Builders of machines with enclosed gears need a pump that sends oil to the gear teeth and bearings whenever the machine runs. If the oil fails, the gears are soon spoiled. We need a motor-driven gear lubrication oil pump with built-in pressure relief. Only two pipes reach it, so relieved oil must return inside the pump.

The motor always turns the same way, up to 16 hours a day, in a dusty workshop. The fitter sets the relief pressure on the running machine. Worn pumping parts must be reachable with both pipes still connected, and shaft seals must be renewable without opening the pumping chamber.

This is a middle-priced product from a machining shop that makes pumps. Costly permanent tooling can't be paid back at this number. One fitter assembles each pump with hand tools and a small press.

| Need | Target or limit |
|---|---|
| Yearly number | 1,500 |
| Flow at 1,500 rpm and 10 bar | at least 35 L/min |
| Working pressure | 10 bar, continuous |
| Motor speed | 1,500 or 1,800 rpm |
| Shaft power at 1,500 rpm and 10 bar | at most 1.2 kW |
| Relief setting | adjustable over at least 4 to 10 bar |
| Pressure with outlet shut | at most 20 bar |
| Bearing life at 10 bar | at least 10,000 h |
| Inlet pressure | 0.4 bar below to 0.2 bar above atmosphere |
| Oil temperature | 0 to 80 °C |
| Pipes | G1, one from each side |
| Machine bracket | 50 mm bore, four M8 screws on a 68 mm square |
| Coupling hub | 15 mm bore, 5 mm key |
| Length along shaft × width × height | 215 × 210 × 180 mm |
| Mass | at most 12 kg |

---

**What the pump has to carry**

35 L/min at 1,500 rpm is 23.3 cm³ a turn before any leakage. I aim for 28 cm³, which gives 42 L/min in theory and leaves 7 L/min for leakage. At 1,800 rpm the theoretical flow is 50 L/min.

At 10 bar the ideal torque is 28 cm³ × 1 MPa / 2π = 4.5 Nm. I allow 6 Nm with friction. The worst case is a shut outlet at 1,800 rpm with the relief at its highest setting. I estimate 16.5 bar and 9 Nm there, and size the pressure parts and the shaft for that.

**One shaft or two**

An external gear pair is the obvious choice. With module 3.5, 12 teeth and a 30 mm width it displaces 2π × 3.5² × 12 × 30 = 27.7 cm³. It would fit, but it is 91 mm over both gears and needs a second shaft with its own bearings, all bored in line.

I choose a trochoid set instead: a four-lobed inner rotor inside a five-lobed ring, with axes 4 mm apart. The ring runs directly in a 72 mm pocket, so there is only one shaft. The lobes sweep roughly π × (25² − 17²) × 28 = 29.6 cm³, and the true contact geometry brings this down to 28.

A 60 mm ring of the same shape would have to be 40 mm wide. Pressure load on the shaft goes with diameter times width, so it would rise by a fifth. I stay with 72 × 28 mm.

**Keeping the two sides apart**

Each cell grows over a suction kidney and shrinks over a discharge kidney. Shallow grooves, 6 mm wide and 3 mm deep, carry both kidneys on towards the dead centres. They stop where a lobe still laps their ends by 0.2 mm, so no cell joins the two sides. The cover has the same outline cut 3 mm deep, which feeds the cells from both ends and balances the rotors.

Play is 0.08 mm at the lobe tips, 0.06 mm at the rotor ends and 0.12 mm on the ring's diameter. This decides the housing metal. From 20 to 80 °C, an aluminium pocket 28 mm deep would outgrow steel rotors by about 0.02 mm, a third of the end play. Grey iron nearly keeps pace with steel.

**Where the joint goes**

If the ports were in the cover, the pipes would have to come off to reach the rotors. I put the pocket, both ports and the mounting face in one body, and close the free end with a cover. A separate rotor ring between two plates would be easier to bore, but it adds a second sealed joint to the error in the 4 mm offset.

Two hollow dowels place the cover, because it holds the rear bearing. With pocket, dowels and bearing seats all at their worst, the offset can stray by 0.05 mm of the 0.08 mm tip play. That is why the pocket and dowel holes are finished in one set-up.

Three M6 screws hold the cover. If 16.5 bar filled the whole 83.4 mm circle of the O-ring groove, each would carry 3 kN, or 150 MPa on its thread.

**The shaft**

At 10 bar the side load is about 1 MPa × 50 mm × 28 mm = 1,400 N. With both bearings on the drive side, 37 mm apart, the one nearer the rotors would carry 1,400 × 63/37 = 2,380 N. Even a 6302 would then last only about 1,000 h at 1,800 rpm.

So I put a bearing on each side of the rotors, 93.5 mm apart. The rear 6302 takes 940 N and, at its catalogue rating of 11.4 kN, lasts about 16,000 h at 1,800 rpm. The front 6203 takes the smaller share. Shoulders and circlips make it locate the shaft, while the rear bearing floats 0.6 mm each way.

The shaft is 42CrMo4, 20 mm at the rotor. At 16.5 bar it bends with 47 Nm, about 75 MPa through the keyseat.

**Keeping oil in and air out**

Oil that creeps along the shaft wets both bearings, then drains to suction through 5 mm holes. The seals therefore see inlet pressure and not delivery pressure. That can be below atmosphere, where a single seal facing the oil could let air in. I fit two 15 × 42 × 7 lip seals back to back with grease between them. They sit behind a circlip in the spigot and come out from the drive end. The outer lip also faces the workshop's dust, and its wear over 16-hour days has to be tested.

**Relief that can be set while running**

The valve could be bored in the pump body, but a spoiled seat would then scrap the largest casting. I make it a separate iron unit on a pad, with one drilling from delivery and one back to suction. A pin prevents it from being fitted the wrong way round.

A coned plunger closes a 12 mm seat. An 8 mm seat would need a lighter spring, but 50 L/min would pass it at 17 m/s, against 7.4 m/s here.

The spring gives 11.2 N/mm. Compressed 11 mm it pushes with 123 N, which over 113 mm² opens at 10.9 bar. The screw's stops allow 3 to 12 mm of compression, or 3.0 to 11.9 bar, and one turn changes the setting by 1.5 bar. The bonnet's tip stops the plunger after 3 mm of lift. O-rings seal the bonnet, locknut and cap.

**Making 1,500 a year**

The suction and discharge rooms lie behind the pocket, where no cutter reaches, so the body is sand cast round three cores. An 8 mm web separates the rooms. Cover and valve body are sand cast too. The castings get 1.5° of draft and 2.5 mm of stock on their main machined faces.

The rotors are cut from 42CrMo4, nitrided and ground, since pressing them from powder needs dies that this number won't repay. Shaft and plunger are turned and ground. The small valve parts and the end cover are turned from free-cutting steel, the spring is cold coiled, the nameplate and hot-surface sign are laser cut, and the fibre gasket needs only a steel-rule die. Bearings, seals, rings, keys, pins and screws are catalogue parts.

**Order of assembly**

1. Press the dowels and valve pin into the body.
2. Fit the front bearing and its circlip on the shaft, push them in through the spigot and fit the bearing's circlip.
3. Lay in the rotor key, add both rotors and measure the end play.
4. Fit O-ring and cover, then press on the rear bearing and close it with the end cover, nameplate and hot-surface sign.
5. Fit the seals over a sleeve that covers the keyseat, then the circlip and drive key.
6. Load the valve, screw it on its gasket, set it against a gauge and cap it.

**Check against the brief**

| Target | Verdict |
|---|---|
| Flow | 42 L/min in theory; leakage to be tested |
| Working pressure | Valve opens at 10.9 bar as set; continuous running to be tested |
| Speed | Sized for 1,800 rpm; to be tested |
| Shaft power | 6 Nm × 157 rad/s = 0.94 kW estimated; to be tested |
| Relief setting | Met by calculation, 3.0 to 11.9 bar against 4 to 10; setting on the running machine to be tested |
| Outlet shut | 16.5 bar estimated; to be tested |
| Bearing life | Met by calculation, about 16,000 h at the rear bearing against 10,000 h |
| Inlet pressure | To be tested on the seals, and on the flow at 0.4 bar below atmosphere |
| Oil temperature | Missed with the outlet shut, when the pump passes 80 °C within minutes; normal running and a start at 0 °C to be tested |
| Pipes, bracket, hub | Met: G1 ports, 50 h7 spigot, M8 on 68 mm, 15 h7 shaft with 5 mm key |
| Size | Met: 193 × 187 × 160 mm with shipping plugs, within 215 × 210 × 180 mm |
| Mass | About 8.5 kg from rough volumes; to be weighed |
| Yearly number | No powder-pressing or die-casting tools needed; cost not worked out |
| Service | Rotors come out behind the cover with the pipes on; seals from the drive end |
| Assembly | Pins, bearings, seals and the drive key are pressed, the rest is hand work; to be tried by one fitter with a small press |

Some weak spots remain, and the third I can't accept as it stands. Run backwards, the pump has no relief and puts delivery pressure on its seals, so the cover carries a cast arrow. An arrow won't stop a wrongly wired motor, so the fitting instructions must have the motor jogged uncoupled and compared with the arrow each time it is wired. It must not run dry. The instructions must have it filled before its first start, and the buyer has still to be asked for a pressure switch in the delivery pipe that stops the machine when the oil fails. A shut outlet at 1,800 rpm and the top setting takes 9 Nm × 188 rad/s = 1.7 kW, so such a machine needs a 2.2 kW motor. That heat stays in the pump: 1,700 W / (8.5 kg × 460 J/kgK) = 0.4 °C a second, enough to pass 80 °C within minutes and burn someone. A temperature switch on the body must stop pump and machine; its trip point, above the 80 °C of normal running, has to be found by test, and it needs a cable. Iron at 80 °C already burns a hand, and the nameplate alone doesn't warn of it. So the end cover's three screws also hold a yellow hot-surface sign, 65 mm wide, over the nameplate, which keeps 15 mm clear below it for its text. Drawing the cover and the rear bearing off the shaft takes a puller.

Open point, which the model that follows doesn't yet show:

- Heat with the outlet shut: holds up release. The test must also find the switch's place on the body, and the buyer must agree to the cable and to the machine being stopped by it.

design.py (build123d, millimetres) builds the pieces and their assembly, and ends with product, the parts list, where each made piece names the folder of its shop programs. Its other words: bodies: what moves as one, the first standing still; joins: how the copies of a body hold; joints: a tree, each at 0 in the pose drawn; after: joints that move first; holds_by: the pair that keeps a setting, or hand, or load; flexible: thin and springy; stops: copies that meet at the end of a range; couples: gears, screws, belts and cables; springs: their two ends; order: each copy with the way it comes from, and how far; show: about six seconds of the product at work; stands: false if it is held, hung or bolted down; mounted: what a wall, door or bench holds; comes_out: pulls right out; part_of: the larger machine; yearly: how many are made in a year; spec: the ratings, loads, sizes and flows of such a product; tolerances: datums, sizes and fits that matter, by piece. Part 1 of 2:

FILE: design.py
"""Trochoid lubrication oil pump with relief valve: 28 cm3 a turn, 10 bar, 1,800 rpm."""
from math import atan2, cos, degrees, pi, radians, sin, tan

from build123d import *


# Castings and threads; a thread is (major diameter, pitch, tap drill)
DRAFT, STOCK, BLEND, EDGE, MOUTH, LEAD_IN = 1.5, 2.5, 3, 0.5, 0.3, 1.2
M6, M8, M10, M12, M20 = (6, 1, 5), (8, 1.25, 6.8), (10, 1.5, 8.5), (12, 1.5, 10.5), (20, 1.5, 18.5)
G1 = (33.25, 2.309, 30.5)  # ISO 228 pipe thread
M6_CLEAR, M6_DEPTH, M8_DEPTH = 6.6, 15, 16
HEAD_D, HEAD_H, WASHER_D, WASHER_T = 10, 6, 11.8, 1.6
SUNK_WASHER_D = 9.9  # DIN 7980, under the sunk cover screws
CORD, GLAND_W, GLAND_H = 2, 2.7, 1.5  # all O-rings are squeezed 25%

# Rotor set
LOBES, OFFSET, ROTOR_D, POCKET_H = 4, 4, 72, 28
LOBE_R, LOBE_CIRCLE_R, ROOT_R, ROOT_FILLET = 15, 36, 30.5, 5.5
TIP_PLAY, END_PLAY, RIM_PLAY, SLIDE_PLAY = 0.08, 0.06, 0.12, 0.03
ROTOR_W = POCKET_H - END_PLAY
KIDNEY_IN_R, KIDNEY_OUT_R, KIDNEY_FILLET, KIDNEY_LAP, PORT_WALL = 16, 30, 5.2, 0.3, 7
TIMING_W, TIMING_H, TIMING_ANGLE = 6, 3, 69  # a lobe laps each groove's end by 0.2 at dead centre
TIMING_R = ROOT_R - TIMING_W / 2

# Body: the shaft lies along y, the cover joint at y = 0; the barrel is centred on the outer rotor
BARREL_D, BARREL_L, UNDERSIDE_SLOPE = 116, 40, 2.5
AXIS_Z = BARREL_D / 2 - OFFSET
BLOCK_W, BLOCK_H, FACE_Y, MOUNT_SQUARE = 83, 82, 92, 68
PAD_Z, PAD_FRONT, PAD_BACK, PAD_BLEND = 65, 40, 84.5, 1.5
PORT_Y, PORT_X, BOSS_D = 64, 67, 55
PORT_DEPTH, PORT_BORE_DEPTH = 25, 37  # 19 of full thread and the tap's lead; drilled into the chamber
SPIGOT_D, SPIGOT_Y, BOSS_BLEND, COVE_R = 50, 111, 5, 6
CHAMBER = [(15.5, 35), (34, 35), (34, 77.5), (25.5, 78), (25.5, 65), (15.5, 63)]  # radius and y of the cored rooms
WEB, SHAFT_HOLE, DRAIN_D, OIL_D, OIL_X, OIL_DEPTH = 8, 21, 5, 11, 10, 38
TUNNEL_D = 22  # the shaft's way between the rooms, cored so that its wall freezes with the web
DRAIN_Y = PORT_Y - 7
COVER_RING = 78

# Shaft line; a circlip is (seat, thickness, groove diameter, groove width)
FRONT_BORE, FRONT_D, FRONT_W, FRONT_RACE, FRONT_Y = 17, 40, 12, 24.4, 71  # 6203, which passes clear over the seal track
REAR_BORE, REAR_D, REAR_W, REAR_RACE, REAR_WALL = 15, 42, 13, 23.6, 10  # 6302
RELIEF_D, RELIEF_H, COLLAR_D, COLLAR_W, COLLAR_GAP = 34, 1.5, 21.5, 3, 1
END_GAP = 0.6  # the front bearing locates the shaft; the rear one floats this far each way
REAR_FLOOR = REAR_WALL - END_GAP
SEAL_BORE, SEAL_D, SEAL_W, SEAL_TIGHT, BACKUP_T = 15, 42, 7, 0.2, 2  # DIN 3760 and DIN 988
SEAL_Y, SEAL_ENTRY_D = 89, 42.6  # the seals pass the circlip groove free, and seat on a shoulder
SEAL_CLIP, SEAL_CLIP_Y = (SEAL_D, 1.75, 44.5, 1.85), SEAL_Y + 2 * SEAL_W + BACKUP_T + 0.4  # DIN 472
BEARING_CLIP, SHAFT_CLIP = (FRONT_D, 1.75, 42.5, 1.85), (FRONT_BORE, 1, 16.2, 1.1)  # DIN 472 and DIN 471
BEARING_CLIP_Y = FRONT_Y + FRONT_W
BORE_CLIPS = ((BEARING_CLIP, BEARING_CLIP_Y), (SEAL_CLIP, SEAL_CLIP_Y))
SHAFT_START, SHAFT_D, FRONT_JOURNAL, REAR_JOURNAL = -24, 20, FRONT_BORE + 0.005, REAR_BORE + 0.005  # journals k5
DRIVE_D, SHAFT_END, CENTRE_D = SEAL_BORE - 0.01, 146, 3  # shaft end 15 h7
JOURNAL_END, RUN_OUT_W = BEARING_CLIP_Y + 3, 2
SHAFT_GROOVES = [(REAR_BORE - 0.4, -REAR_WALL - RUN_OUT_W, RUN_OUT_W), (FRONT_BORE - 0.4, FRONT_Y, RUN_OUT_W),
                 (SHAFT_CLIP[2], BEARING_CLIP_Y, SHAFT_CLIP[3])]  # diameter, start and width
CENTRE_H = CENTRE_D / 2 / tan(radians(30))
ROTOR_KEY = (6, 22, 3.5, POCKET_H / 2)  # DIN 6885: width, length, depth in the shaft, middle
DRIVE_KEY = (5, 25, 3, SHAFT_END - 17)
KEYSEATS = ((SHAFT_D, ROTOR_KEY, 0.02), (DRIVE_D, DRIVE_KEY, -0.03))  # H9: the rotor's key is laid in by hand; P9
KEY_END_PLAY, HUB_KEYWAY, HUB_KEYWAY_W = 0.2, 12.8, ROTOR_KEY[0] + 0.04  # D10 in the rotor

# Cover, end cover and nameplate
COVER_T, DRUM_D, DRUM_TOP = 13, 74, 32
COVER_PCD, COVER_ANGLE, DOWEL_ANGLE, SINK_D, SINK_H, SINK_MOUTH = 97, 10, 45, 11.5, 8, 0.2
DOWEL_D, DOWEL_BORE, DOWEL_SEAT, DOWEL_L, DOWEL_DEPTH, REAM_STOCK = 8, 6.3, 7.98, 14, 9, 0.2
END_T, END_PCD, PLATE_T = 6, 61, 0.5
END_SPIGOT_D, END_SPIGOT_L = REAR_D - 0.1, DRUM_TOP - REAR_WALL - REAR_W - END_GAP
END_HOLLOW_H, DRAIN_X = 3, -18
ARROW = [(16, 0), (4, 3.5), (5, 1.3), (-6, 1.3), (-12, 4), (-13, 2), (-9.5, 0)]  # upper half
ARROW_R, ARROW_H = 47.5, 1

# Relief valve: the bore lies along x, through the origin
GASKET_T, VALVE_L, VALVE_W, VALVE_BASE, VALVE_TOP, POST_TOP = 0.5, 55, 40, -22.5, 3, 8.5
POST_W, POST_R, SPOT_D = 12, 4, 14
GASKET_L, GASKET_W = VALVE_L + 0.8, VALVE_W + 0.8
PIN_D, PIN_SEAT, PIN_L, PIN_DEPTH, PIN_CLEAR, PIN_AT = 4, 3.99, 12, 6, 5, (0, 14)  # the valve seats only with its plunger toward discharge
NOSE_D, NOSE_X, NECK_X, HUMP_D, STEP_X, TAIL_D, TAIL_X = 35, -55, -31, 30, 3, 26, 22
SEAT_D, SEAT_DRILL, SEAT_X, SEAT_END, GUIDE_D, GUIDE_DRILL, NOSE_THREAD = 12, 11.8, -1, 14, 16, 15.5, 26
GALLERY_D, GALLERY_W = 22, 8  # leads the whole delivery round the plunger to the return hole
PLUNGER_L, PLUNGER_TIP_D, PLUNGER_NECK_D, PLUNGER_NECK_L, PLUNGER_FLOOR = 28, 10, 14, 8, 10
SPRING_ROOM_D, VENT_D, VENT_Z = 13, 3, 5.5
SPRING_D, SPRING_WIRE, SPRING_COILS, SPRING_FREE, SPRING_L = 12, 1.8, 9, 39, 28  # 11.2 N/mm; cracks at 10.9 bar
BUTTON_D, BUTTON_T, PILOT_D, PILOT_L = 12.7, 2.5, 8, 5
BONNET_AF, BONNET_HEX_L = 28, 17
BONNET_NOSE_L, BONNET_COLLAR, UNDERCUT_W, UNDERCUT_D = 24, 1.5, 2.5, 17.8
ADJUSTER_L, ADJUST_OUT, ADJUST_IN = 51, 8, 1  # cracking pressure 3 to 11.9 bar
STEM_L, STEM_UNDERCUT_D, SHOULDER_L, SHOULDER_ROOM_D, SOCKET_AF, SOCKET_DRILL, SOCKET_H = 20, 7.8, 3, 12.3, 5, 5.1, 6
NUT_AF, NUT_T, CAP_D, CAP_L, CAP_R = 22, 8, 21.5, 30, 2.5
NUT_GLAND_D, CAP_THREAD = 17.5, 21
VALVE_Z = PAD_Z + GASKET_T - VALVE_BASE
TIP_X = SEAT_X + (SEAT_D - PLUNGER_TIP_D) / 2
GUIDE_DEPTH = SEAT_X - NOSE_X - (GUIDE_DRILL - SEAT_D) / 2 / tan(radians(59))
LIFT = TIP_X - PLUNGER_L - NOSE_X - BONNET_NOSE_L
SPRING_X = TIP_X - PLUNGER_FLOOR
BUTTON_X = SPRING_X - SPRING_L
NUT_X = NOSE_X - BONNET_HEX_L
CAP_X = NUT_X - NUT_T
ADJUSTER_X = BUTTON_X - BUTTON_T
BONNET_ROOM_L = NOSE_X + BONNET_NOSE_L - ADJUSTER_X + ADJUST_OUT
SHOULDER_ROOM_L = ADJUSTER_X - STEM_L + ADJUST_IN - NUT_X

# Shipping plugs
PLUG_D, PLUG_FLANGE, PLUG_AF, PLUG_HEAD, PLUG_THREAD = 40, 3, 28, 5, 13
PLUG_RING_D, PLUG_RING_BORE, PLUG_RING_T, PLUG_GAP = 41.5, 32.3, 2, 1.7  # stretched 3% onto the plug, squeezed 15%


def circle_points(d, count, start=0, up=0):
    turns = [radians(start + 360 * k / count) for k in range(count)]
    return [(d / 2 * cos(t), up + d / 2 * sin(t)) for t in turns]


def corner_points(a, b):
    return [(i * a / 2, j * b / 2) for i, j in ((-1, -1), (1, -1), (1, 1), (-1, 1))]


COVER_HOLES = circle_points(COVER_PCD, 3, COVER_ANGLE, OFFSET)
DOWEL_HOLES = circle_points(COVER_PCD, 2, DOWEL_ANGLE, OFFSET)
END_HOLES = circle_points(END_PCD, 3, 90)  # one at the top, for the warning sign's point
MOUNT_HOLES = corner_points(MOUNT_SQUARE, MOUNT_SQUARE)
VALVE_HOLES = corner_points(VALVE_L - POST_W, VALVE_W - POST_W)
OIL_HOLES = [(-OIL_X, 0), (OIL_X, 0)]
LEAN = tan(radians(DRAFT))
PAD_FACE = Plane((0, PORT_Y, PAD_Z))
MOUNT_FACE = Plane((0, FACE_Y, 0), x_dir=(1, 0, 0), z_dir=(0, 1, 0))
PORT_FACES = [Plane((side * PORT_X, PORT_Y, 0), z_dir=(side, 0, 0)) for side in (-1, 1)]


def turned(*outline):
    """A solid of revolution about z; the outline is (diameter, z)."""
    with BuildPart() as part:
        with BuildSketch(Plane.XZ):
            Polygon(*[(d / 2, z) for d, z in outline], align=None)
        revolve(axis=Axis.Z)
    return part.part


def ring(outer, inner, start, end):
    return turned((inner, start), (outer, start), (outer, end), (inner, end))


def point_length(d):
    return d / 2 / tan(radians(59))


def drill_depth(thread, depth):
    return depth + 2.5 * thread[1]


def drilled(d, depth):
    """A blind hole down from z = 0, with the drill's point."""
    return turned((0, 0), (d, 0), (d, -depth), (0, -depth - point_length(d)))


def tapped(thread, depth):
    """A countersunk blind thread down from z = 0, with its tap drill's hole."""
    d, _, core = thread
    end = drill_depth(thread, depth)
    return turned((0, 0), (d + 2 * MOUTH, 0), (d, -MOUTH), (d, -depth), (core, -depth), (core, -end), (0, -end - point_length(core)))


def pin_seat(pin, d, depth):
    """A countersunk blind hole down from z = 0, reamed to d for a tight pin."""
    core = pin - REAM_STOCK
    return turned((0, 0), (d + 2 * MOUTH, 0), (d, -MOUTH), (d, -depth), (core, -depth), (core, -depth - 1), (0, -depth - 1 - point_length(core)))


def rim(part, plane):
    """The square outer edges of a machined face, without the blunt ones where it runs out in a blend."""
    wires = ShapeList(f.outer_wire() for f in part.faces().filter_by(plane) if plane.contains(f.center()))
    return wires.sort_by(SortBy.LENGTH)[-1].edges().filter_by(GeomType.BSPLINE, reverse=True)


def hexagon_chamfer(flats):
    """(diameter, depth) at both ends of the 30 degree chamfer on a hexagon's corners."""
    face, over = flats - 0.5, flats * 1.2
    return [(face, 0), (over, (over - face) / 2 * tan(radians(30)))]


def hexagon(flats, length):
    (face, _), (over, drop) = hexagon_chamfer(flats)
    with BuildPart() as part:
        with BuildSketch():
            RegularPolygon(flats / 2, 6, major_radius=False)
        extrude(amount=length)
        add(turned((0, 0), (face, 0), (over, drop), (over, length - drop), (face, length), (0, length)), mode=Mode.INTERSECT)
    return part.part


def kidneys(stock=0):
    """Both ports of the rotor pocket. They end at the contacts that shut the largest and the smallest cell."""
    pitch_r, half = (LOBES + 1) * OFFSET, pi / (LOBES + 1)
    start = degrees(atan2(pitch_r - LOBE_CIRCLE_R * cos(half), LOBE_CIRCLE_R * sin(half)))
    apex = Vector(KIDNEY_LAP, OFFSET - pitch_r) + Vector(KIDNEY_FILLET, KIDNEY_FILLET).rotate(Axis.Z, start)
    with BuildSketch() as sketch:
        with Locations((0, OFFSET)):
            Circle(KIDNEY_OUT_R - KIDNEY_FILLET)
        Circle(KIDNEY_IN_R + KIDNEY_FILLET, mode=Mode.SUBTRACT)
        with Locations(apex):
            Rectangle(ROTOR_D, ROTOR_D, start, align=Align.MIN, mode=Mode.INTERSECT)
        offset(amount=KIDNEY_FILLET - stock)
        mirror(about=Plane.YZ)
    return sketch.sketch


def timing_grooves():
    """They carry the kidneys' ends on to the lobes' flanks, so that a cell is shut off only at its dead centres."""
    with BuildSketch() as sketch:
        with BuildLine(mode=Mode.PRIVATE) as path:
            CenterArc((0, OFFSET), TIMING_R, -TIMING_ANGLE, 2 * TIMING_ANGLE)
        SlotArc(path.edge(), TIMING_W)
        mirror(about=Plane.YZ)
    return sketch.sketch


def chambers():
    """The cored suction (-x) and discharge (+x) rooms."""
    with BuildPart() as part:
        with BuildSketch() as section:
            Polygon(*CHAMBER, align=None)
            fillet(section.vertices(), BLEND)
        revolve(axis=Axis.Y)
        split(bisect_by=Plane.YZ.offset(WEB / 2))
        mirror(about=Plane.YZ)
    return part.part


def drive_bore():
    """(diameter, y) from the spigot's end inward: lead-in, seals, bearing, and room for the shaft's collar."""
    relief_y, collar_room = FRONT_Y - RELIEF_H, COLLAR_D + 2 * COLLAR_GAP
    return [(SEAL_ENTRY_D + 2 * MOUTH, SPIGOT_Y), (SEAL_ENTRY_D, SPIGOT_Y - MOUTH), (SEAL_ENTRY_D, SEAL_CLIP_Y), (SEAL_D, SEAL_CLIP_Y - LEAD_IN),
            (SEAL_D, SEAL_Y), (FRONT_D + MOUTH, SEAL_Y), (FRONT_D, SEAL_Y - EDGE), (FRONT_D, FRONT_Y), (RELIEF_D, FRONT_Y),
            (RELIEF_D, relief_y), (collar_room, relief_y), (collar_room, FRONT_Y - COLLAR_W - COLLAR_GAP)]


def body_casting():
    """The body's outside as cast, parted at z = 0, with stock on the faces to be machined."""
    half, low, top, back = BLOCK_W / 2, BLOCK_H / 2, PAD_Z + STOCK, FACE_Y + STOCK

    def underside(y):
        return y, (back - y) * tan(radians(UNDERSIDE_SLOPE)) - low

    cove = underside(BARREL_L + 1)
    with BuildPart() as barrel:
        with BuildSketch(Plane.YZ) as side:
            Polygon((-STOCK, top), (-STOCK - top * LEAN, 0), (-STOCK, -top), (BARREL_L - 2, -top), cove,
                    (back, -low), (back, cove[1] + 0.5), (cove[0], cove[1] + 0.5), (BARREL_L + 2, 0), (BARREL_L, top), align=None)
            fillet(side.vertices().sort_by_distance(cove)[0], COVE_R)
        extrude(amount=BARREL_D, both=True)
        with Locations((0, 0, OFFSET)):
            Cylinder(BARREL_D / 2, 2 * PORT_Y, rotation=(90, 0, 0), mode=Mode.INTERSECT)
    with BuildPart() as bosses:
        with BuildSketch(Plane((0, PORT_Y, 0))) as section:
            Rectangle(3 * PORT_X, BOSS_D / 2, align=(Align.CENTER, Align.MIN))
            Rectangle(BLOCK_W - 3, BOSS_D, align=(Align.CENTER, Align.MIN))
            fillet(section.vertices().group_by(Axis.Y)[1].sort_by(Axis.X)[1:3], BOSS_BLEND)
            split(bisect_by=Plane.XZ.offset(PORT_Y - back - 0.5))
        revolve(axis=Axis((0, PORT_Y, 0), (1, 0, 0)))
        for x, z in corner_points(2, 2 * LEAN):
            split(bisect_by=Plane((-x * (PORT_X + STOCK + 0.5), 0, 0), z_dir=(x, 0, z)))
    with BuildPart() as part:
        # Square block and valve pad
        with BuildSketch(Plane.XZ):
            Polygon((0, -top), (half - top * LEAN, -top), (half, 0), (half - top * LEAN, top), (0, top), align=None)
            mirror(about=Plane.YZ)
        extrude(amount=-SPIGOT_Y)
        with BuildSketch(Plane.YZ) as side:
            Polygon(underside(PAD_FRONT - 3), (back, -low), (back + low * LEAN, 0), (back, low), (PAD_BACK + (top - low) * LEAN, low),
                    (PAD_BACK, top), (PAD_FRONT, top), align=None)
            fillet(side.vertices().sort_by_distance((PAD_BACK, low))[0], BLEND)
        extrude(amount=BLOCK_W, both=True, mode=Mode.INTERSECT)
        outer = [e for e in part.edges() if abs(e.center().X) > half - BLEND and e.center().Y < back - 1]
        fillet([e for e in outer if 1 < abs(e.center().Z) < top - 1], 2)
        add(barrel.part)
        add(bosses.part)
        fillet(part.edges().sort_by_distance((0, PAD_FRONT, OFFSET + BARREL_D / 2))[0], PAD_BLEND)
        spigot, end = SPIGOT_D + 2 * STOCK, SPIGOT_Y + STOCK
        add(turned((0, back), (spigot + 2 * BLEND, back), (spigot, back + BLEND), (spigot, end), (0, end + 1.5)), rotation=(-90, 0, 0))
    return part.part


def make_body():
    cut = Mode.SUBTRACT
    along_shaft = Plane((0, 0, 0), z_dir=(0, 1, 0))
    bore = drive_bore()
    with BuildPart() as part:
        add(body_casting())
        add(chambers(), mode=cut)
        # Cover joint, port faces, valve pad and spigot end
        with Locations((0, 0, PAD_Z)):
            Box(2 * PORT_X, SPIGOT_Y, 2 * PAD_Z, align=(Align.CENTER, Align.MIN, Align.MAX), mode=Mode.INTERSECT)
        # Mounting face, spigot, bore for bearing and seals, circlip grooves
        with Locations(along_shaft):
            add(turned((SPIGOT_D, FACE_Y), (2 * BARREL_D, FACE_Y), (2 * BARREL_D, SPIGOT_Y),
                       (SPIGOT_D - 2 * EDGE, SPIGOT_Y), (SPIGOT_D, SPIGOT_Y - EDGE)), mode=cut)
            add(turned((0, 0), (TUNNEL_D, 0), (TUNNEL_D, bore[-1][1]), *bore[::-1], (0, SPIGOT_Y)), mode=cut)
            for (_, _, groove_d, groove_w), y in BORE_CLIPS:
                add(ring(groove_d, 0, y, y + groove_w), mode=cut)
        for face in (Plane.XZ, MOUNT_FACE, PAD_FACE, *PORT_FACES):
            chamfer(rim(part, face), EDGE)
        with Locations(MOUNT_FACE), Locations(*MOUNT_HOLES):
            add(tapped(M8, M8_DEPTH), mode=cut)
        # Rotor pocket, O-ring groove, screws, dowels, kidneys and timing grooves
        with Locations(Plane.XZ):
            with Locations((0, OFFSET)):
                add(turned((0, 0), (ROTOR_D + 2 * EDGE, 0), (ROTOR_D, -EDGE), (ROTOR_D, -POCKET_H), (0, -POCKET_H)), mode=cut)
                add(ring(COVER_RING + 2 * GLAND_W, COVER_RING, -GLAND_H, 0), mode=cut)
            with Locations(*COVER_HOLES):
                add(tapped(M6, M6_DEPTH), mode=cut)
            with Locations(*DOWEL_HOLES):
                add(pin_seat(DOWEL_D, DOWEL_SEAT, DOWEL_DEPTH), mode=cut)
        with BuildSketch(Plane.XZ.offset(-POCKET_H)):
            add(kidneys())
        extrude(amount=-PORT_WALL - BLEND, mode=cut)
        with BuildSketch(Plane.XZ.offset(-POCKET_H)):
            add(timing_grooves())
        extrude(amount=-TIMING_H, mode=cut)
        # Ports, and the drain from the shaft to suction
        with Locations(*PORT_FACES):
            add(turned((0, 0), (G1[0] + 2 * MOUTH, 0), (G1[0], -MOUTH), (G1[0], -PORT_DEPTH), (G1[2], -PORT_DEPTH),
                       (G1[2], -PORT_BORE_DEPTH), (0, -PORT_BORE_DEPTH)), mode=cut)
        with BuildSketch(Plane.YZ):
            with Locations((DRAIN_Y, 0)):
                Circle(DRAIN_D / 2)
        extrude(amount=-KIDNEY_OUT_R, mode=cut)
        # Valve pad
        with Locations(PAD_FACE):
            with Locations(*VALVE_HOLES):
                add(tapped(M6, M6_DEPTH), mode=cut)
            with Locations(*OIL_HOLES):
                add(drilled(OIL_D, OIL_DEPTH), mode=cut)
            with Locations(PIN_AT):
                add(pin_seat(PIN_D, PIN_SEAT, PIN_DEPTH), mode=cut)
    return part.part


def cover_casting():
    """The cover as cast: z points away from the rotors, the origin lies on the shaft."""
    with BuildPart() as part:
        with BuildSketch(Plane.XY.offset(-STOCK)):
            with Locations((0, OFFSET)):
                Circle(BARREL_D / 2 + STOCK * LEAN)
        extrude(amount=COVER_T + STOCK, taper=DRAFT)
        fillet(part.edges().sort_by(Axis.Z)[-1], 1)
        with BuildSketch(Plane.XY.offset(COVER_T)):
            Circle(DRUM_D / 2 + (DRUM_TOP - COVER_T) * LEAN)
        extrude(amount=DRUM_TOP - COVER_T + STOCK, taper=DRAFT)
        fillet(part.edges(Select.LAST).filter_by(GeomType.CIRCLE).sort_by(Axis.Z)[0], 2)
        with BuildSketch(Plane((0, OFFSET + ARROW_R, COVER_T))):
            Polygon(*ARROW, *[(x, -y) for x, y in ARROW[-2:0:-1]], align=None)
        extrude(amount=ARROW_H, taper=10)
    return part.part


def make_cover():
    """A puller on the drum's three threads, pressing on the shaft's centre, draws it off: its floor takes the bearing along by the inner ring."""
    cut = Mode.SUBTRACT
    gland_d, gland_z = REAR_D + 2 * GLAND_W, DRUM_TOP - GLAND_H
    with BuildPart() as part:
        add(cover_casting())
        split(bisect_by=Plane.XY)
        split(bisect_by=Plane.XY.offset(DRUM_TOP), keep=Keep.BOTTOM)
        chamfer(rim(part, Plane.XY) + rim(part, Plane.XY.offset(DRUM_TOP)), EDGE)
        add(turned((0, 0), (SHAFT_HOLE, 0), (SHAFT_HOLE, REAR_FLOOR), (REAR_D, REAR_FLOOR), (REAR_D, gland_z - MOUTH),
                   (REAR_D + 2 * MOUTH, gland_z), (gland_d, gland_z), (gland_d, DRUM_TOP), (0, DRUM_TOP)), mode=cut)
        with Locations((0, 0, COVER_T)), Locations(*COVER_HOLES):
            CounterBoreHole(M6_CLEAR / 2, SINK_D / 2, SINK_H)
            CounterSinkHole(SINK_D / 2, SINK_D / 2 + SINK_MOUTH, SINK_H, counter_sink_angle=90)
        with Locations(*DOWEL_HOLES), Locations(Rot(180, 0, 0), (0, 0, COVER_T)):
            CounterSinkHole((DOWEL_D + SLIDE_PLAY) / 2, DOWEL_D / 2 + MOUTH, counter_sink_angle=90)
        with Locations((0, 0, DRUM_TOP)), Locations(*END_HOLES):
            add(tapped(M6, M6_DEPTH), mode=cut)
        # Shadow ports feed the cells from this end too and balance the rotors; the bearing room drains into the suction one
        with BuildSketch():
            add([kidneys(), timing_grooves()])
        extrude(amount=TIMING_H, mode=cut)
        with Locations((DRAIN_X, 0)):
            Hole(DRAIN_D / 2)
    return part.part


def make_end_cover():
    """Its spigot keeps the rear bearing in."""
    tip = -END_SPIGOT_L
    with BuildPart() as part:
        add(turned((0, tip + END_HOLLOW_H), (RELIEF_D, tip + END_HOLLOW_H), (RELIEF_D, tip), (END_SPIGOT_D, tip),
                   (END_SPIGOT_D, 0), (DRUM_D, 0), (DRUM_D, END_T), (0, END_T)))
        rims = part.edges().filter_by(GeomType.CIRCLE).group_by(Axis.Z)
        chamfer([rims[0].sort_by(SortBy.RADIUS)[-1], *rims[-1]], EDGE)
        with Locations(*END_HOLES):
            Hole(M6_CLEAR / 2)
    return part.part


def make_nameplate():
    with BuildPart() as part:
        with BuildSketch():
            Circle(DRUM_D / 2 - EDGE)
            with Locations(*END_HOLES):
                Circle(M6_CLEAR / 2, mode=Mode.SUBTRACT)
        extrude(amount=PLATE_T)
    return part.part


def make_warning_sign():
    """The hot-surface triangle, point up; its corners lie under the end cover's screws."""
    with BuildPart() as part:
        with BuildSketch():
            Polygon(*END_HOLES, align=None)
            offset(amount=WASHER_D / 2)
            with Locations(*END_HOLES):
                Circle(M6_CLEAR / 2, mode=Mode.SUBTRACT)
        extrude(amount=PLATE_T)
    return part.part


def trochoid(t):
    """A point of the inner rotor: the path of a lobe's centre, less the lobe's radius and the tip play."""
    n = LOBES + 1
    slow, fast = Vector(cos(t), sin(t)), Vector(cos(n * t), sin(n * t))
    normal = (slow * LOBE_CIRCLE_R + fast * n * OFFSET).normalized()
    return slow * LOBE_CIRCLE_R + fast * OFFSET - normal * (LOBE_R + TIP_PLAY)


def make_inner_rotor():
    with BuildPart() as part:
        with BuildSketch():
            with BuildLine():
                Spline(*[trochoid(radians(a)) for a in range(0, 360, 2)], periodic=True)
            make_face()
            Circle(SHAFT_D / 2, mode=Mode.SUBTRACT)
        extrude(amount=ROTOR_W)
        chamfer(part.edges().filter_by(GeomType.CIRCLE), EDGE)
        with BuildSketch():
            Rectangle(HUB_KEYWAY, HUB_KEYWAY_W, align=(Align.MIN, Align.CENTER))
        extrude(amount=ROTOR_W, mode=Mode.SUBTRACT)
    return part.part


def outer_rotor_hollow(stock=0):
    with BuildSketch() as sketch:
        Circle(ROOT_R - stock)
        with PolarLocations(LOBE_CIRCLE_R, LOBES + 1):
            Circle(LOBE_R + stock, mode=Mode.SUBTRACT)
        fillet(sketch.vertices(), ROOT_FILLET - stock)
    return sketch.sketch


def make_outer_rotor():
    with BuildPart() as part:
        with BuildSketch():
            Circle((ROTOR_D - RIM_PLAY) / 2)
        extrude(amount=ROTOR_W)
        chamfer(part.edges().filter_by(GeomType.CIRCLE), EDGE)
        extrude(outer_rotor_hollow(), ROTOR_W, mode=Mode.SUBTRACT)
    return part.part


def shaft_outline(stock=0):
    """(diameter, z) from the rear end to the drive end, whose cone leads the seals on."""
    rear, middle, front, drive = (d + stock for d in (REAR_JOURNAL, SHAFT_D - SLIDE_PLAY, FRONT_JOURNAL, DRIVE_D))
    return [(REAR_JOURNAL - 1, SHAFT_START), (rear, SHAFT_START + EDGE + stock / 2), (rear, -REAR_WALL), (middle, -REAR_WALL),
            (middle, FRONT_Y - COLLAR_W), (COLLAR_D, FRONT_Y - COLLAR_W), (COLLAR_D, FRONT_Y), (front, FRONT_Y), (front, JOURNAL_END - stock),
            (drive, JOURNAL_END + 2 - stock), (drive, SHAFT_END - 1.5 - stock), (DRIVE_D - 1.5, SHAFT_END)]


def make_key(width, length, *_):
    """A round-ended key that lies along z and stands on x = 0."""
    with BuildPart() as part:
        with BuildSketch(Plane.YZ):
            SlotOverall(length, width, rotation=90)
        extrude(amount=width)
    return part.part


def make_shaft():
    with BuildPart() as part:
        add(turned((0, SHAFT_START + CENTRE_H), (CENTRE_D, SHAFT_START), *shaft_outline(), (CENTRE_D, SHAFT_END), (0, SHAFT_END - CENTRE_H)))
        for d, start, width in SHAFT_GROOVES:
            add(ring(COLLAR_D, d, start, start + width), mode=Mode.SUBTRACT)
        for d, (width, length, depth, middle), fit in KEYSEATS:
            with Locations((d / 2 - depth, 0, middle)):
                add(make_key(width + fit, length + KEY_END_PLAY), mode=Mode.SUBTRACT)
    return part.part


def drafted_block(length, width, height):
    """A round-cornered block that narrows away from z = 0."""
    with BuildPart() as part:
        with BuildSketch():
            RectangleRounded(length, width, POST_R)
        extrude(amount=height)
        draft(part.faces().filter_by(Plane.XY, reverse=True), Plane.XY, DRAFT if height > 0 else -DRAFT)
    return part.part


def valve_casting():
    """The valve body as cast, parted through its bore."""
    with BuildPart() as part:
        add(drafted_block(VALVE_L, VALVE_W, VALVE_BASE - STOCK))
        add(drafted_block(VALVE_L, VALVE_W, VALVE_TOP))
        with Locations(*VALVE_HOLES):
            add(drafted_block(POST_W, POST_W, POST_TOP + 1.5))
        with BuildSketch() as section:
            Polygon((NOSE_X - STOCK - 1, 0), (TAIL_X, 0), (TAIL_X - 1, TAIL_D / 2), (STEP_X + 1, TAIL_D / 2), (STEP_X, HUMP_D / 2),
                    (NECK_X + 0.5, HUMP_D / 2), (NECK_X, NOSE_D / 2), (NOSE_X + 1, NOSE_D / 2), (NOSE_X - STOCK, HUMP_D / 2), align=None)
            fillet(section.vertices().sort_by_distance((TAIL_X, TAIL_D / 2))[0], 5)
            fillet([v for v in section.vertices() if v.Y > 0 and NOSE_X < v.X < STEP_X + 2], 1.4)
        revolve(axis=Axis.X)
    return part.part


def make_valve_body():
    cut = Mode.SUBTRACT
    with BuildPart() as part:
        add(valve_casting())
        split(bisect_by=Plane.XY.offset(VALVE_BASE))
        split(bisect_by=Plane.YZ.offset(NOSE_X))
        with Locations(Plane((NOSE_X, 0, 0), z_dir=(-1, 0, 0))):
            add(ring(M20[0] + 2 * GLAND_W, 0, -GLAND_H, 0), mode=cut)
            with Locations((0, 0, -GLAND_H)):  # countersunk in the recess's floor, clear of the bonnet's collar
                add(tapped(M20, NOSE_THREAD - GLAND_H), mode=cut)
            add(drilled(GUIDE_DRILL, GUIDE_DEPTH), mode=cut)
            add(ring(GUIDE_D, 0, -GUIDE_DEPTH, 0), mode=cut)
            add(ring(GALLERY_D, 0, -GUIDE_DEPTH, GALLERY_W - GUIDE_DEPTH), mode=cut)
            add(drilled(SEAT_DRILL, SEAT_END - NOSE_X), mode=cut)
            add(ring(SEAT_D, 0, NOSE_X - SEAT_END + 1, 0), mode=cut)
        with Locations(Plane((0, 0, VALVE_BASE), x_dir=(1, 0, 0), z_dir=(0, 0, -1))), Locations(*OIL_HOLES):
            add(drilled(OIL_D, -VALVE_BASE), mode=cut)
        with Locations((*PIN_AT, VALVE_BASE)):
            add(drilled(PIN_CLEAR, PIN_L - PIN_DEPTH), rotation=(180, 0, 0), mode=cut)
        with Locations((0, 0, POST_TOP)), Locations(*VALVE_HOLES):
            Hole(M6_CLEAR / 2)
            add(ring(SPOT_D, 0, 0, HUMP_D), mode=cut)
    return part.part


def make_gasket():
    with BuildPart() as part:
        with BuildSketch():
            RectangleRounded(GASKET_L, GASKET_W, POST_R)
            with Locations(*VALVE_HOLES):
                Circle(M6_CLEAR / 2, mode=Mode.SUBTRACT)
            with Locations(*OIL_HOLES):
                Circle(OIL_D / 2, mode=Mode.SUBTRACT)
            with Locations(PIN_AT):
                Circle(PIN_CLEAR / 2, mode=Mode.SUBTRACT)
        extrude(amount=GASKET_T)
    return part.part


def plunger_outline(stock=0):
    guide = GUIDE_D - SLIDE_PLAY + stock
    return [(PLUNGER_TIP_D + stock, 0), (PLUNGER_NECK_D, (PLUNGER_NECK_D - PLUNGER_TIP_D - stock) / 2), (PLUNGER_NECK_D, PLUNGER_NECK_L - 1),
            (guide, PLUNGER_NECK_L + stock / 2), (guide, PLUNGER_L)]


def make_plunger():
    with BuildPart() as part:
        add(turned((0, 0), *plunger_outline(), (SPRING_ROOM_D, PLUNGER_L), (SPRING_ROOM_D, PLUNGER_FLOOR), (0, PLUNGER_FLOOR)))
        # The spring room is vented to suction behind the cone
        with Locations((0, 0, PLUNGER_FLOOR)):
            add(drilled(DRAIN_D, PLUNGER_FLOOR - VENT_Z + 1), mode=Mode.SUBTRACT)
        with Locations(Plane((0, 0, VENT_Z), z_dir=(1, 0, 0))):
            Hole(VENT_D / 2)
    return part.part


def make_spring_seat():
    with BuildPart() as part:
        add(turned((0, -PILOT_L), (PILOT_D, -PILOT_L), (PILOT_D, 0), (BUTTON_D, 0), (BUTTON_D, BUTTON_T), (0, BUTTON_T)))
        chamfer(part.edges().sort_by(Axis.Z)[0], EDGE)
    return part.part


def make_bonnet():
    """Its counterbore stops the adjuster, and its tip the plunger, before the spring is solid."""
    tip, undercut = -BONNET_NOSE_L, -BONNET_COLLAR - UNDERCUT_W
    with BuildPart() as part:
        add(hexagon(BONNET_AF, BONNET_HEX_L))
        add(ring(M20[0], 0, tip, 0))
        chamfer(part.edges().sort_by(Axis.Z)[0], 1)
        add(ring(M20[0], UNDERCUT_D, undercut, -BONNET_COLLAR), mode=Mode.SUBTRACT)
        add(ring(SPRING_ROOM_D, 0, tip, tip + BONNET_ROOM_L), mode=Mode.SUBTRACT)
        add(ring(SHOULDER_ROOM_D, 0, BONNET_HEX_L - SHOULDER_ROOM_L, BONNET_HEX_L), mode=Mode.SUBTRACT)
        Hole(M10[0] / 2)
    return part.part


def make_locknut():
    with BuildPart() as part:
        add(hexagon(NUT_AF, NUT_T))
        add(ring(NUT_GLAND_D, 0, 0, GLAND_H), mode=Mode.SUBTRACT)
        Hole(M12[0] / 2)
    return part.part


def make_cap():
    with BuildPart() as part:
        with BuildSketch():
            Circle(CAP_D / 2)
        extrude(amount=CAP_L)
        fillet(part.edges().sort_by(Axis.Z)[-1], CAP_R)
        chamfer(part.edges().sort_by(Axis.Z)[0], EDGE)
        add(ring(NUT_GLAND_D, 0, 0, GLAND_H), mode=Mode.SUBTRACT)
        add(tapped(M12, CAP_THREAD), rotation=(180, 0, 0), mode=Mode.SUBTRACT)
    return part.part


def make_adjuster():
    """Its M10 stem runs in the bonnet; the M12 end carries locknut and cap, and its shoulder ends the way in."""
    stem, head, undercut = M10[0], M12[0], STEM_L - UNDERCUT_W
    with BuildPart() as part:
        add(turned((0, 0), (stem - 2, 0), (stem, 1), (stem, undercut), (STEM_UNDERCUT_D, undercut), (STEM_UNDERCUT_D, STEM_L),
                   (head, STEM_L), (head, ADJUSTER_L - 1), (head - 2, ADJUSTER_L), (0, ADJUSTER_L)))
        with Locations((0, 0, ADJUSTER_L)):
            add(drilled(SOCKET_DRILL, SOCKET_H + 1), mode=Mode.SUBTRACT)
        with BuildSketch(Plane.XY.offset(ADJUSTER_L)):
            RegularPolygon(SOCKET_AF / 2, 6, major_radius=False)
        extrude(amount=-SOCKET_H, mode=Mode.SUBTRACT)
    return part.part


def make_screw(length):
    with BuildPart() as part:
        add(turned((0, -length), (M6[0], -length), (M6[0], 0), (HEAD_D, 0), (HEAD_D, HEAD_H), (0, HEAD_H)))
        rims = part.edges().filter_by(GeomType.CIRCLE).sort_by(Axis.Z)
        chamfer([rims[0], rims[-1]], EDGE)
        with BuildSketch(Plane.XY.offset(HEAD_H)):
            RegularPolygon(2.5, 6, major_radius=False)
        extrude(amount=-3.3, mode=Mode.SUBTRACT)
    return part.part


def make_spring_washer(outer):
    with BuildPart() as part:
        add(ring(outer, 6.1, 0, WASHER_T))
        Box(HEAD_D, 0.5, 2 * WASHER_T, align=(Align.MIN, Align.CENTER, Align.CENTER), mode=Mode.SUBTRACT)
    return part.part


def make_dowel():
    with BuildPart() as part:
        add(ring(DOWEL_D + 0.01, DOWEL_BORE, 0, DOWEL_L))
        chamfer(part.edges().filter_by(GeomType.CIRCLE).group_by(SortBy.RADIUS)[-1], EDGE)
    return part.part


def make_pin():
    with BuildPart() as part:
        add(ring(PIN_D, 0, 0, PIN_L))
        chamfer(part.edges().filter_by(GeomType.CIRCLE), 0.4)
    return part.part


def make_seal():
    """Its open side, at z = 0, faces the pressure."""
    with BuildPart() as part:
        add(ring(SEAL_D + SEAL_TIGHT, SEAL_BORE - SEAL_TIGHT, 0, SEAL_W))
        add(ring(SEAL_D - 5, SEAL_BORE + 5, 0, SEAL_W - 2.5), mode=Mode.SUBTRACT)
    return part.part


def make_circlip(bore, thickness, groove, _):
    with BuildPart() as part:
        with BuildSketch():
            Circle(groove / 2)
            with Locations((0.8, 0)):
                Circle(bore / 2 - 2, mode=Mode.SUBTRACT)
            with Locations(*[(bore / 2 - 3.2, y) for y in (-5, 5)]):
                Circle(2.8)
                Circle(1.25, mode=Mode.SUBTRACT)
            Rectangle(groove, 5.5, align=(Align.MIN, Align.CENTER), mode=Mode.SUBTRACT)
        extrude(amount=thickness)
    return part.part


def make_shaft_circlip(shaft, thickness, groove, _):
    with BuildPart() as part:
        with BuildSketch():
            with Locations((-0.5, 0)):
                Circle(groove / 2 + 1.8)
            with Locations(*[(shaft / 2 + 1.3, y) for y in (-2.2, 2.2)]):
                Circle(1.9)
                Circle(0.85, mode=Mode.SUBTRACT)
            Circle(groove / 2, mode=Mode.SUBTRACT)
            Rectangle(groove, 1, align=(Align.MIN, Align.CENTER), mode=Mode.SUBTRACT)
        extrude(amount=thickness)
    return part.part


def make_plug():
    with BuildPart() as part:
        add(turned((0, 0), (27, 0), (27, -PLUG_THREAD), (G1[0], -PLUG_THREAD), (G1[0], 0), (PLUG_D, 0), (PLUG_D, PLUG_FLANGE), (0, PLUG_FLANGE)))
        fillet(part.edges().sort_by(Axis.Z)[-1], 1)
        with BuildSketch(Plane.XY.offset(PLUG_FLANGE)) as head:
            RegularPolygon(PLUG_AF / 2, 6, major_radius=False)
            fillet(head.vertices(), 2)
        extrude(amount=PLUG_HEAD)
        fillet(part.edges().group_by(Axis.Z)[-1], 0.8)
    return part.part


def on_shaft(y, up=0):
    """z along the shaft toward the drive, x up."""
    return Plane((0, y, AXIS_Z + up), x_dir=(0, 0, 1), z_dir=(0, 1, 0)).location


def on_cover(out, at=(0, 0)):
    return Location((at[0], -out, AXIS_Z + at[1]), (90, 0, 0))


def valve_point(x):
    return [x, PORT_Y, AXIS_Z + VALVE_Z]


def on_valve(x):
    """z along the valve's bore toward the cap, x up."""
    return Plane(tuple(valve_point(x)), x_dir=(0, 0, 1), z_dir=(-1, 0, 0)).location


def on_pad(z, at=(0, 0)):
    return Location((at[0], PORT_Y + at[1], AXIS_Z + z))


def on_port(side, out):
    return Plane((side * (PORT_X + out), PORT_Y, AXIS_Z), x_dir=(0, 0, 1), z_dir=(side, 0, 0)).location


def copies(name, first, last):
    return [f"{name}-{k}" for k in range(first, last + 1)]


def put(names, way, travel):
    return {"put": [names] if isinstance(names, str) else names, "from": way, "travel": travel}

if __name__ == "__main__":
    short_screw, long_screw = make_screw(20), make_screw(45)
    washer, sunk_washer = make_spring_washer(WASHER_D), make_spring_washer(SUNK_WASHER_D)
    dowel, seal, plug = make_dowel(), make_seal(), make_plug()
    plug_ring = ring(PLUG_RING_D, PLUG_RING_BORE, 0, PLUG_RING_T)
    o_ring = {bore: Torus((bore + CORD) / 2, CORD / 2) for bore in (COVER_RING, REAR_D, M20[0], M12[0])}
    front_bearing, rear_bearing = on_shaft(FRONT_Y), on_shaft(-REAR_WALL - REAR_W)
    plate_top = DRUM_TOP + END_T + 2 * PLATE_T  # nameplate and warning sign
    assembly = Compound(children=[
        Location((0, 0, AXIS_Z)) * make_body(),  # Body-1
        on_cover(0) * make_cover(),  # Cover-1
        on_cover(DRUM_TOP) * make_end_cover(),  # End cover-1
        on_cover(DRUM_TOP + END_T) * make_nameplate(),  # Nameplate-1
        on_cover(DRUM_TOP + END_T + PLATE_T) * make_warning_sign(),  # Warning sign-1
        on_cover(-GLAND_H / 2, (0, OFFSET)) * o_ring[COVER_RING],  # Cover O-ring-1
        on_cover(DRUM_TOP - GLAND_H / 2) * o_ring[REAR_D],  # End O-ring-1
        *[on_cover(-DOWEL_DEPTH, at) * dowel for at in DOWEL_HOLES],  # Dowel
        *[on_cover(COVER_T - SINK_H, at) * sunk_washer for at in COVER_HOLES],  # Sunk lock washer
        *[on_cover(COVER_T - SINK_H + WASHER_T, at) * short_screw for at in COVER_HOLES],  # Cover screw
        *[on_cover(plate_top + WASHER_T, at) * short_screw for at in END_HOLES],  # Cover screw
        *[on_cover(plate_top, at) * washer for at in END_HOLES],  # Lock washer
        on_shaft(0) * make_shaft(),  # Shaft-1
        on_shaft(ROTOR_KEY[3], SHAFT_D / 2 - ROTOR_KEY[2]) * make_key(*ROTOR_KEY),  # Rotor key-1
        on_shaft(DRIVE_KEY[3], DRIVE_D / 2 - DRIVE_KEY[2]) * make_key(*DRIVE_KEY),  # Drive key-1
        on_shaft(END_PLAY / 2) * make_inner_rotor(),  # Inner rotor-1
        on_shaft(END_PLAY / 2, OFFSET) * make_outer_rotor(),  # Outer rotor-1
        front_bearing * ring(FRONT_RACE, FRONT_BORE, 0, FRONT_W),  # Front bearing inner ring-1
        front_bearing * ring(FRONT_D, FRONT_RACE + 0.5, 0, FRONT_W),  # Front bearing outer ring-1
        rear_bearing * ring(REAR_RACE, REAR_BORE, 0, REAR_W),  # Bearing inner ring-1
        rear_bearing * ring(REAR_D, REAR_RACE + 0.5, 0, REAR_W),  # Bearing outer ring-1
        on_shaft(BEARING_CLIP_Y) * make_shaft_circlip(*SHAFT_CLIP),  # Shaft circlip-1
        on_shaft(BEARING_CLIP_Y) * Rot(0, 0, -90) * make_circlip(*BEARING_CLIP),  # Bearing circlip-1
        on_shaft(SEAL_CLIP_Y) * Rot(0, 0, -90) * make_circlip(*SEAL_CLIP),  # Circlip-1
        on_shaft(SEAL_Y) * seal,  # Shaft seal-1
        on_shaft(SEAL_Y + SEAL_W) * ring(SEAL_D - 0.1, 30, 0, BACKUP_T),  # Backup washer-1
        on_shaft(SEAL_Y + 2 * SEAL_W + BACKUP_T) * Rot(180, 0, 0) * seal,  # Shaft seal-2
        on_pad(PAD_Z - PIN_DEPTH, PIN_AT) * make_pin(),  # Valve pin-1
        on_pad(PAD_Z) * make_gasket(),  # Gasket-1
        on_pad(VALVE_Z) * make_valve_body(),  # Valve body-1
        *[on_pad(VALVE_Z + POST_TOP, at) * washer for at in VALVE_HOLES],  # Lock washer
        *[on_pad(VALVE_Z + POST_TOP + WASHER_T, at) * long_screw for at in VALVE_HOLES],  # Valve screw
        on_valve(TIP_X) * make_plunger(),  # Plunger-1
        on_valve(SPRING_X) * ring(SPRING_D, SPRING_D - 2 * SPRING_WIRE, 0, SPRING_L),  # Spring-1
        on_valve(BUTTON_X) * make_spring_seat(),  # Spring seat-1
        on_valve(ADJUSTER_X) * make_adjuster(),  # Adjusting screw-1
        on_valve(NOSE_X + GLAND_H / 2) * o_ring[M20[0]],  # Bonnet O-ring-1
        on_valve(NOSE_X) * make_bonnet(),  # Bonnet-1
        *[on_valve(x - GLAND_H / 2) * o_ring[M12[0]] for x in (NUT_X, CAP_X)],  # Adjuster O-ring
        on_valve(NUT_X) * make_locknut(),  # Locknut-1
        on_valve(CAP_X) * make_cap(),  # Cap-1
        *[on_port(side, 0) * plug_ring for side in (-1, 1)],  # Plug ring
        *[on_port(side, PLUG_GAP) * plug for side in (-1, 1)],  # Port plug
    ])

GREY = "#b3b7b5 paint"
FRONT, BACK, LEFT, RIGHT, UP = [0, -1, 0], [0, 1, 0], [-1, 0, 0], [1, 0, 0], [0, 0, 1]
TURN = 360 / M10[1]  # degrees a millimetre on the adjusting screw
CAP_OFF, NUT_OFF, NUT_SLACK, PLUG_OFF = 22 * TURN, 21 * TURN, (ADJUST_IN + 0.5) * TURN, 6 * 360
INLET, OUTLET = ([side * (PORT_X - PORT_DEPTH), PORT_Y, AXIS_Z] for side in (-1, 1))
POCKET_WALL, REAR_SEAT = [0, POCKET_H / 2, OFFSET + ROTOR_D / 2], [REAR_D / 2, 0, REAR_WALL + REAR_W / 2]
BODY_DOWELS = [[x + DOWEL_D / 2, DOWEL_DEPTH / 2, z] for x, z in DOWEL_HOLES]
COVER_DOWELS = [[x + DOWEL_D / 2, y, COVER_T / 4] for x, y in DOWEL_HOLES]

product = {
    "name": "Trochoid lubrication oil pump with relief valve",
    "yearly": 1500,
    "pieces": {
        "Body": {"folder": "body", "material": "cast iron", "finish": GREY},
        "Cover": {"folder": "cover", "material": "cast iron", "finish": GREY},
        "End cover": {"folder": "end_cover", "material": "free-cutting steel 11SMnPb30", "finish": GREY},
        "Nameplate": {"folder": "nameplate", "material": "aluminium 5052-H32", "finish": "#b0161c paint"},
        "Warning sign": {"folder": "warning_sign", "material": "aluminium 5052-H32", "finish": "#f5b800 paint"},
        "Shaft": {"folder": "shaft", "material": "alloy steel 42CrMo4", "finish": "steel"},
        "Inner rotor": {"folder": "inner_rotor", "material": "alloy steel 42CrMo4", "finish": "steel"},
        "Outer rotor": {"folder": "outer_rotor", "material": "alloy steel 42CrMo4", "finish": "steel"},
        "Valve body": {"folder": "valve_body", "material": "cast iron", "finish": GREY,
                       "threads": [{"male": False, "d": M20[0], "pitch": M20[1], "from": [NOSE_X + GLAND_H, 0, 0], "to": [NOSE_X + NOSE_THREAD, 0, 0]}]},
        "Gasket": {"folder": "gasket", "material": "vulcanised fibre", "finish": "grey card"},
        "Plunger": {"folder": "plunger", "material": "alloy steel 42CrMo4", "finish": "steel"},
        "Spring": {"folder": "spring", "material": "spring steel", "finish": "steel"},
        "Spring seat": {"folder": "spring_seat", "material": "free-cutting steel 11SMnPb30", "finish": "steel"},
        "Bonnet": {"folder": "bonnet", "material": "free-cutting steel 11SMnPb30", "finish": GREY,
                   "threads": [{"male": True, "d": M20[0], "pitch": M20[1], "from": [0, 0, -BONNET_COLLAR - UNDERCUT_W], "to": [0, 0, -BONNET_NOSE_L]}]},
        "Adjusting screw": {"folder": "adjuster", "material": "free-cutting steel 11SMnPb30", "finish": "blackened steel",
                            "threads": [{"male": True, "d": M10[0], "pitch": M10[1], "from": [0, 0, 0], "to": [0, 0, STEM_L - UNDERCUT_W]},
                                        {"male": True, "d": M12[0], "pitch": M12[1], "from": [0, 0, STEM_L + SHOULDER_L], "to": [0, 0, ADJUSTER_L]}]},
        "Locknut": {"folder": "locknut", "material": "free-cutting steel 11SMnPb30", "finish": GREY},
        "Cap": {"folder": "cap", "material": "free-cutting steel 11SMnPb30", "finish": GREY},
        "Cover screw": {"bought": "ISO4762 M6x20", "finish": "zinc steel"},
        "Valve screw": {"bought": "ISO4762 M6x45", "finish": GREY},
        "Valve pin": {"bought": f"ISO2338 {PIN_D}x{PIN_L}"},
        "Lock washer": {"bought": "DIN 127 B lock washer M6", "material": "spring steel", "finish": "zinc steel", "grams": 0.8},
        "Sunk lock washer": {"bought": "DIN 7980 lock washer M6", "material": "spring steel", "finish": "zinc steel", "grams": 0.6},
        "Dowel": {"bought": "hollow dowel pin 8 m6 x 14", "material": "steel", "finish": "blackened steel", "grams": 2},
        "Rotor key": {"bought": "DIN 6885 A parallel key 6x6x22", "material": "steel C45", "finish": "steel", "grams": 6},
        "Drive key": {"bought": "DIN 6885 A parallel key 5x5x25", "material": "steel C45", "finish": "steel", "grams": 5},
        "Front bearing inner ring": {"bought": "BEARING 6203"},
        "Front bearing outer ring": {"bought": "BEARING 6203"},
        "Bearing inner ring": {"bought": "BEARING 6302"},
        "Bearing outer ring": {"bought": "BEARING 6302"},
        "Circlip": {"bought": "DIN 472 circlip 42x1.75", "material": "spring steel", "finish": "blackened steel", "grams": 5, "flexible": True},
        "Bearing circlip": {"bought": "DIN 472 circlip 40x1.75", "material": "spring steel", "finish": "blackened steel", "grams": 4.7, "flexible": True},
        "Shaft circlip": {"bought": "DIN 471 circlip 17x1", "material": "spring steel", "finish": "blackened steel", "grams": 0.8, "flexible": True},
        # Back to back, with grease between them: the inner one keeps oil in, the outer one keeps air out under suction
        "Shaft seal": {"bought": "DIN 3760 A radial shaft seal 15x42x7 NBR", "material": "rubber NBR", "finish": "black rubber", "grams": 12},
        "Backup washer": {"bought": "DIN 988 shim washer 30x42x2", "material": "spring steel", "finish": "steel", "grams": 10},
        "Cover O-ring": {"bought": f"ORING {COVER_RING}x{CORD}", "material": "rubber NBR"},
        "End O-ring": {"bought": f"ORING {REAR_D}x{CORD}", "material": "rubber NBR"},
        "Bonnet O-ring": {"bought": f"ORING {M20[0]}x{CORD}", "material": "rubber NBR"},
        "Adjuster O-ring": {"bought": f"ORING {M12[0]}x{CORD}", "material": "rubber NBR"},
        "Port plug": {"bought": "hexagon screw plug G1, polyethylene", "material": "HDPE", "finish": "white plastic", "grams": 12,
                      "threads": [{"male": True, "d": G1[0], "pitch": G1[1], "from": [0, 0, -PLUG_RING_T], "to": [0, 0, -PLUG_THREAD]}]},
        "Plug ring": {"bought": "flat sealing ring G1, NBR", "material": "rubber NBR", "finish": "#17408f plastic", "grams": 1},
    },
    "bodies": {
        "frame": ["Body-1"],
        "shaft": ["Shaft-1", "Rotor key-1", "Drive key-1", "Inner rotor-1",  # the rotor floats along its key
                  "Front bearing inner ring-1", "Bearing inner ring-1", "Shaft circlip-1"],
        "outer rotor": ["Outer rotor-1"],
        "plunger": ["Plunger-1"],  # it is also free to turn
        "adjuster": ["Adjusting screw-1", "Spring seat-1"],  # the screw pushes the seat and doesn't turn it
        "locknut": ["Locknut-1", "Adjuster O-ring-1"],
        "cap": ["Cap-1", "Adjuster O-ring-2"],
        "inlet plug": ["Port plug-1", "Plug ring-1"],
        "outlet plug": ["Port plug-2", "Plug ring-2"],
    },
    "joins": [
        *[[name, "Body-1", "press"] for name in copies("Dowel", 1, 2) + copies("Shaft seal", 1, 2) + ["Valve pin-1"]],
        *[[name, "Shaft-1", "press"] for name in ("Front bearing inner ring-1", "Bearing inner ring-1", "Drive key-1")],
        *[[name, "Body-1", "snap"] for name in ("Bearing circlip-1", "Circlip-1")],
        ["Shaft circlip-1", "Shaft-1", "snap"],
    ],
    "joints": [
        {"name": "drive", "type": "hinge", "on": "frame", "moves": "shaft", "at": [0, 0, AXIS_Z], "axis": BACK},
        {"name": "outer rotor", "type": "hinge", "on": "frame", "moves": "outer rotor", "at": [0, 0, AXIS_Z + OFFSET], "axis": BACK},
        {"name": "relief", "type": "slide", "on": "frame", "moves": "plunger", "at": valve_point(TIP_X), "axis": LEFT, "range": [0, LIFT]},
        # Inward the screw's shoulder meets the bonnet; outward the spring seat does, and keeps the lowest setting if the screw is wound on
        {"name": "setting", "type": "screw", "on": "frame", "moves": "adjuster", "at": valve_point(NUT_X), "axis": LEFT, "pitch": M10[1],
         "range": [-ADJUST_IN * TURN, ADJUST_OUT * TURN], "after": {"cap": CAP_OFF, "locknut": NUT_SLACK}, "holds_by": ["Locknut-1", "Bonnet-1"]},
        {"name": "locknut", "type": "screw", "on": "adjuster", "moves": "locknut", "at": valve_point(NUT_X), "axis": LEFT, "pitch": M10[1],
         "range": [0, NUT_OFF], "after": {"cap": CAP_OFF}, "comes_out": True},
        {"name": "cap", "type": "screw", "on": "adjuster", "moves": "cap", "at": valve_point(CAP_X), "axis": LEFT, "pitch": M10[1],
         "range": [0, CAP_OFF], "comes_out": True},
        *[{"name": name, "type": "screw", "on": "frame", "moves": name, "at": at, "axis": way, "pitch": G1[1], "range": [0, PLUG_OFF], "comes_out": True}
          for name, at, way in (("inlet plug", INLET, LEFT), ("outlet plug", OUTLET, RIGHT))],
    ],
    "stops": [
        {"joint": "relief", "at": 0, "between": ["Plunger-1", "Valve body-1"]},
        {"joint": "relief", "at": LIFT, "between": ["Plunger-1", "Bonnet-1"]},
        {"joint": "setting", "at": -ADJUST_IN * TURN, "between": ["Adjusting screw-1", "Bonnet-1"]},
        {"joint": "setting", "at": ADJUST_OUT * TURN, "between": ["Spring seat-1", "Bonnet-1"]},
        {"joint": "locknut", "at": 0, "between": ["Locknut-1", "Bonnet-1"]},
        {"joint": "cap", "at": 0, "between": ["Cap-1", "Locknut-1"]},
    ],
    "couples": [{"follows": "outer rotor", "drive": "drive", "ratio": LOBES / (LOBES + 1), "between": ["Outer rotor-1", "Inner rotor-1"]}],
    "springs": [{"copy": "Spring-1", "from": ["plunger", valve_point(SPRING_X)], "to": ["adjuster", valve_point(BUTTON_X)]}],
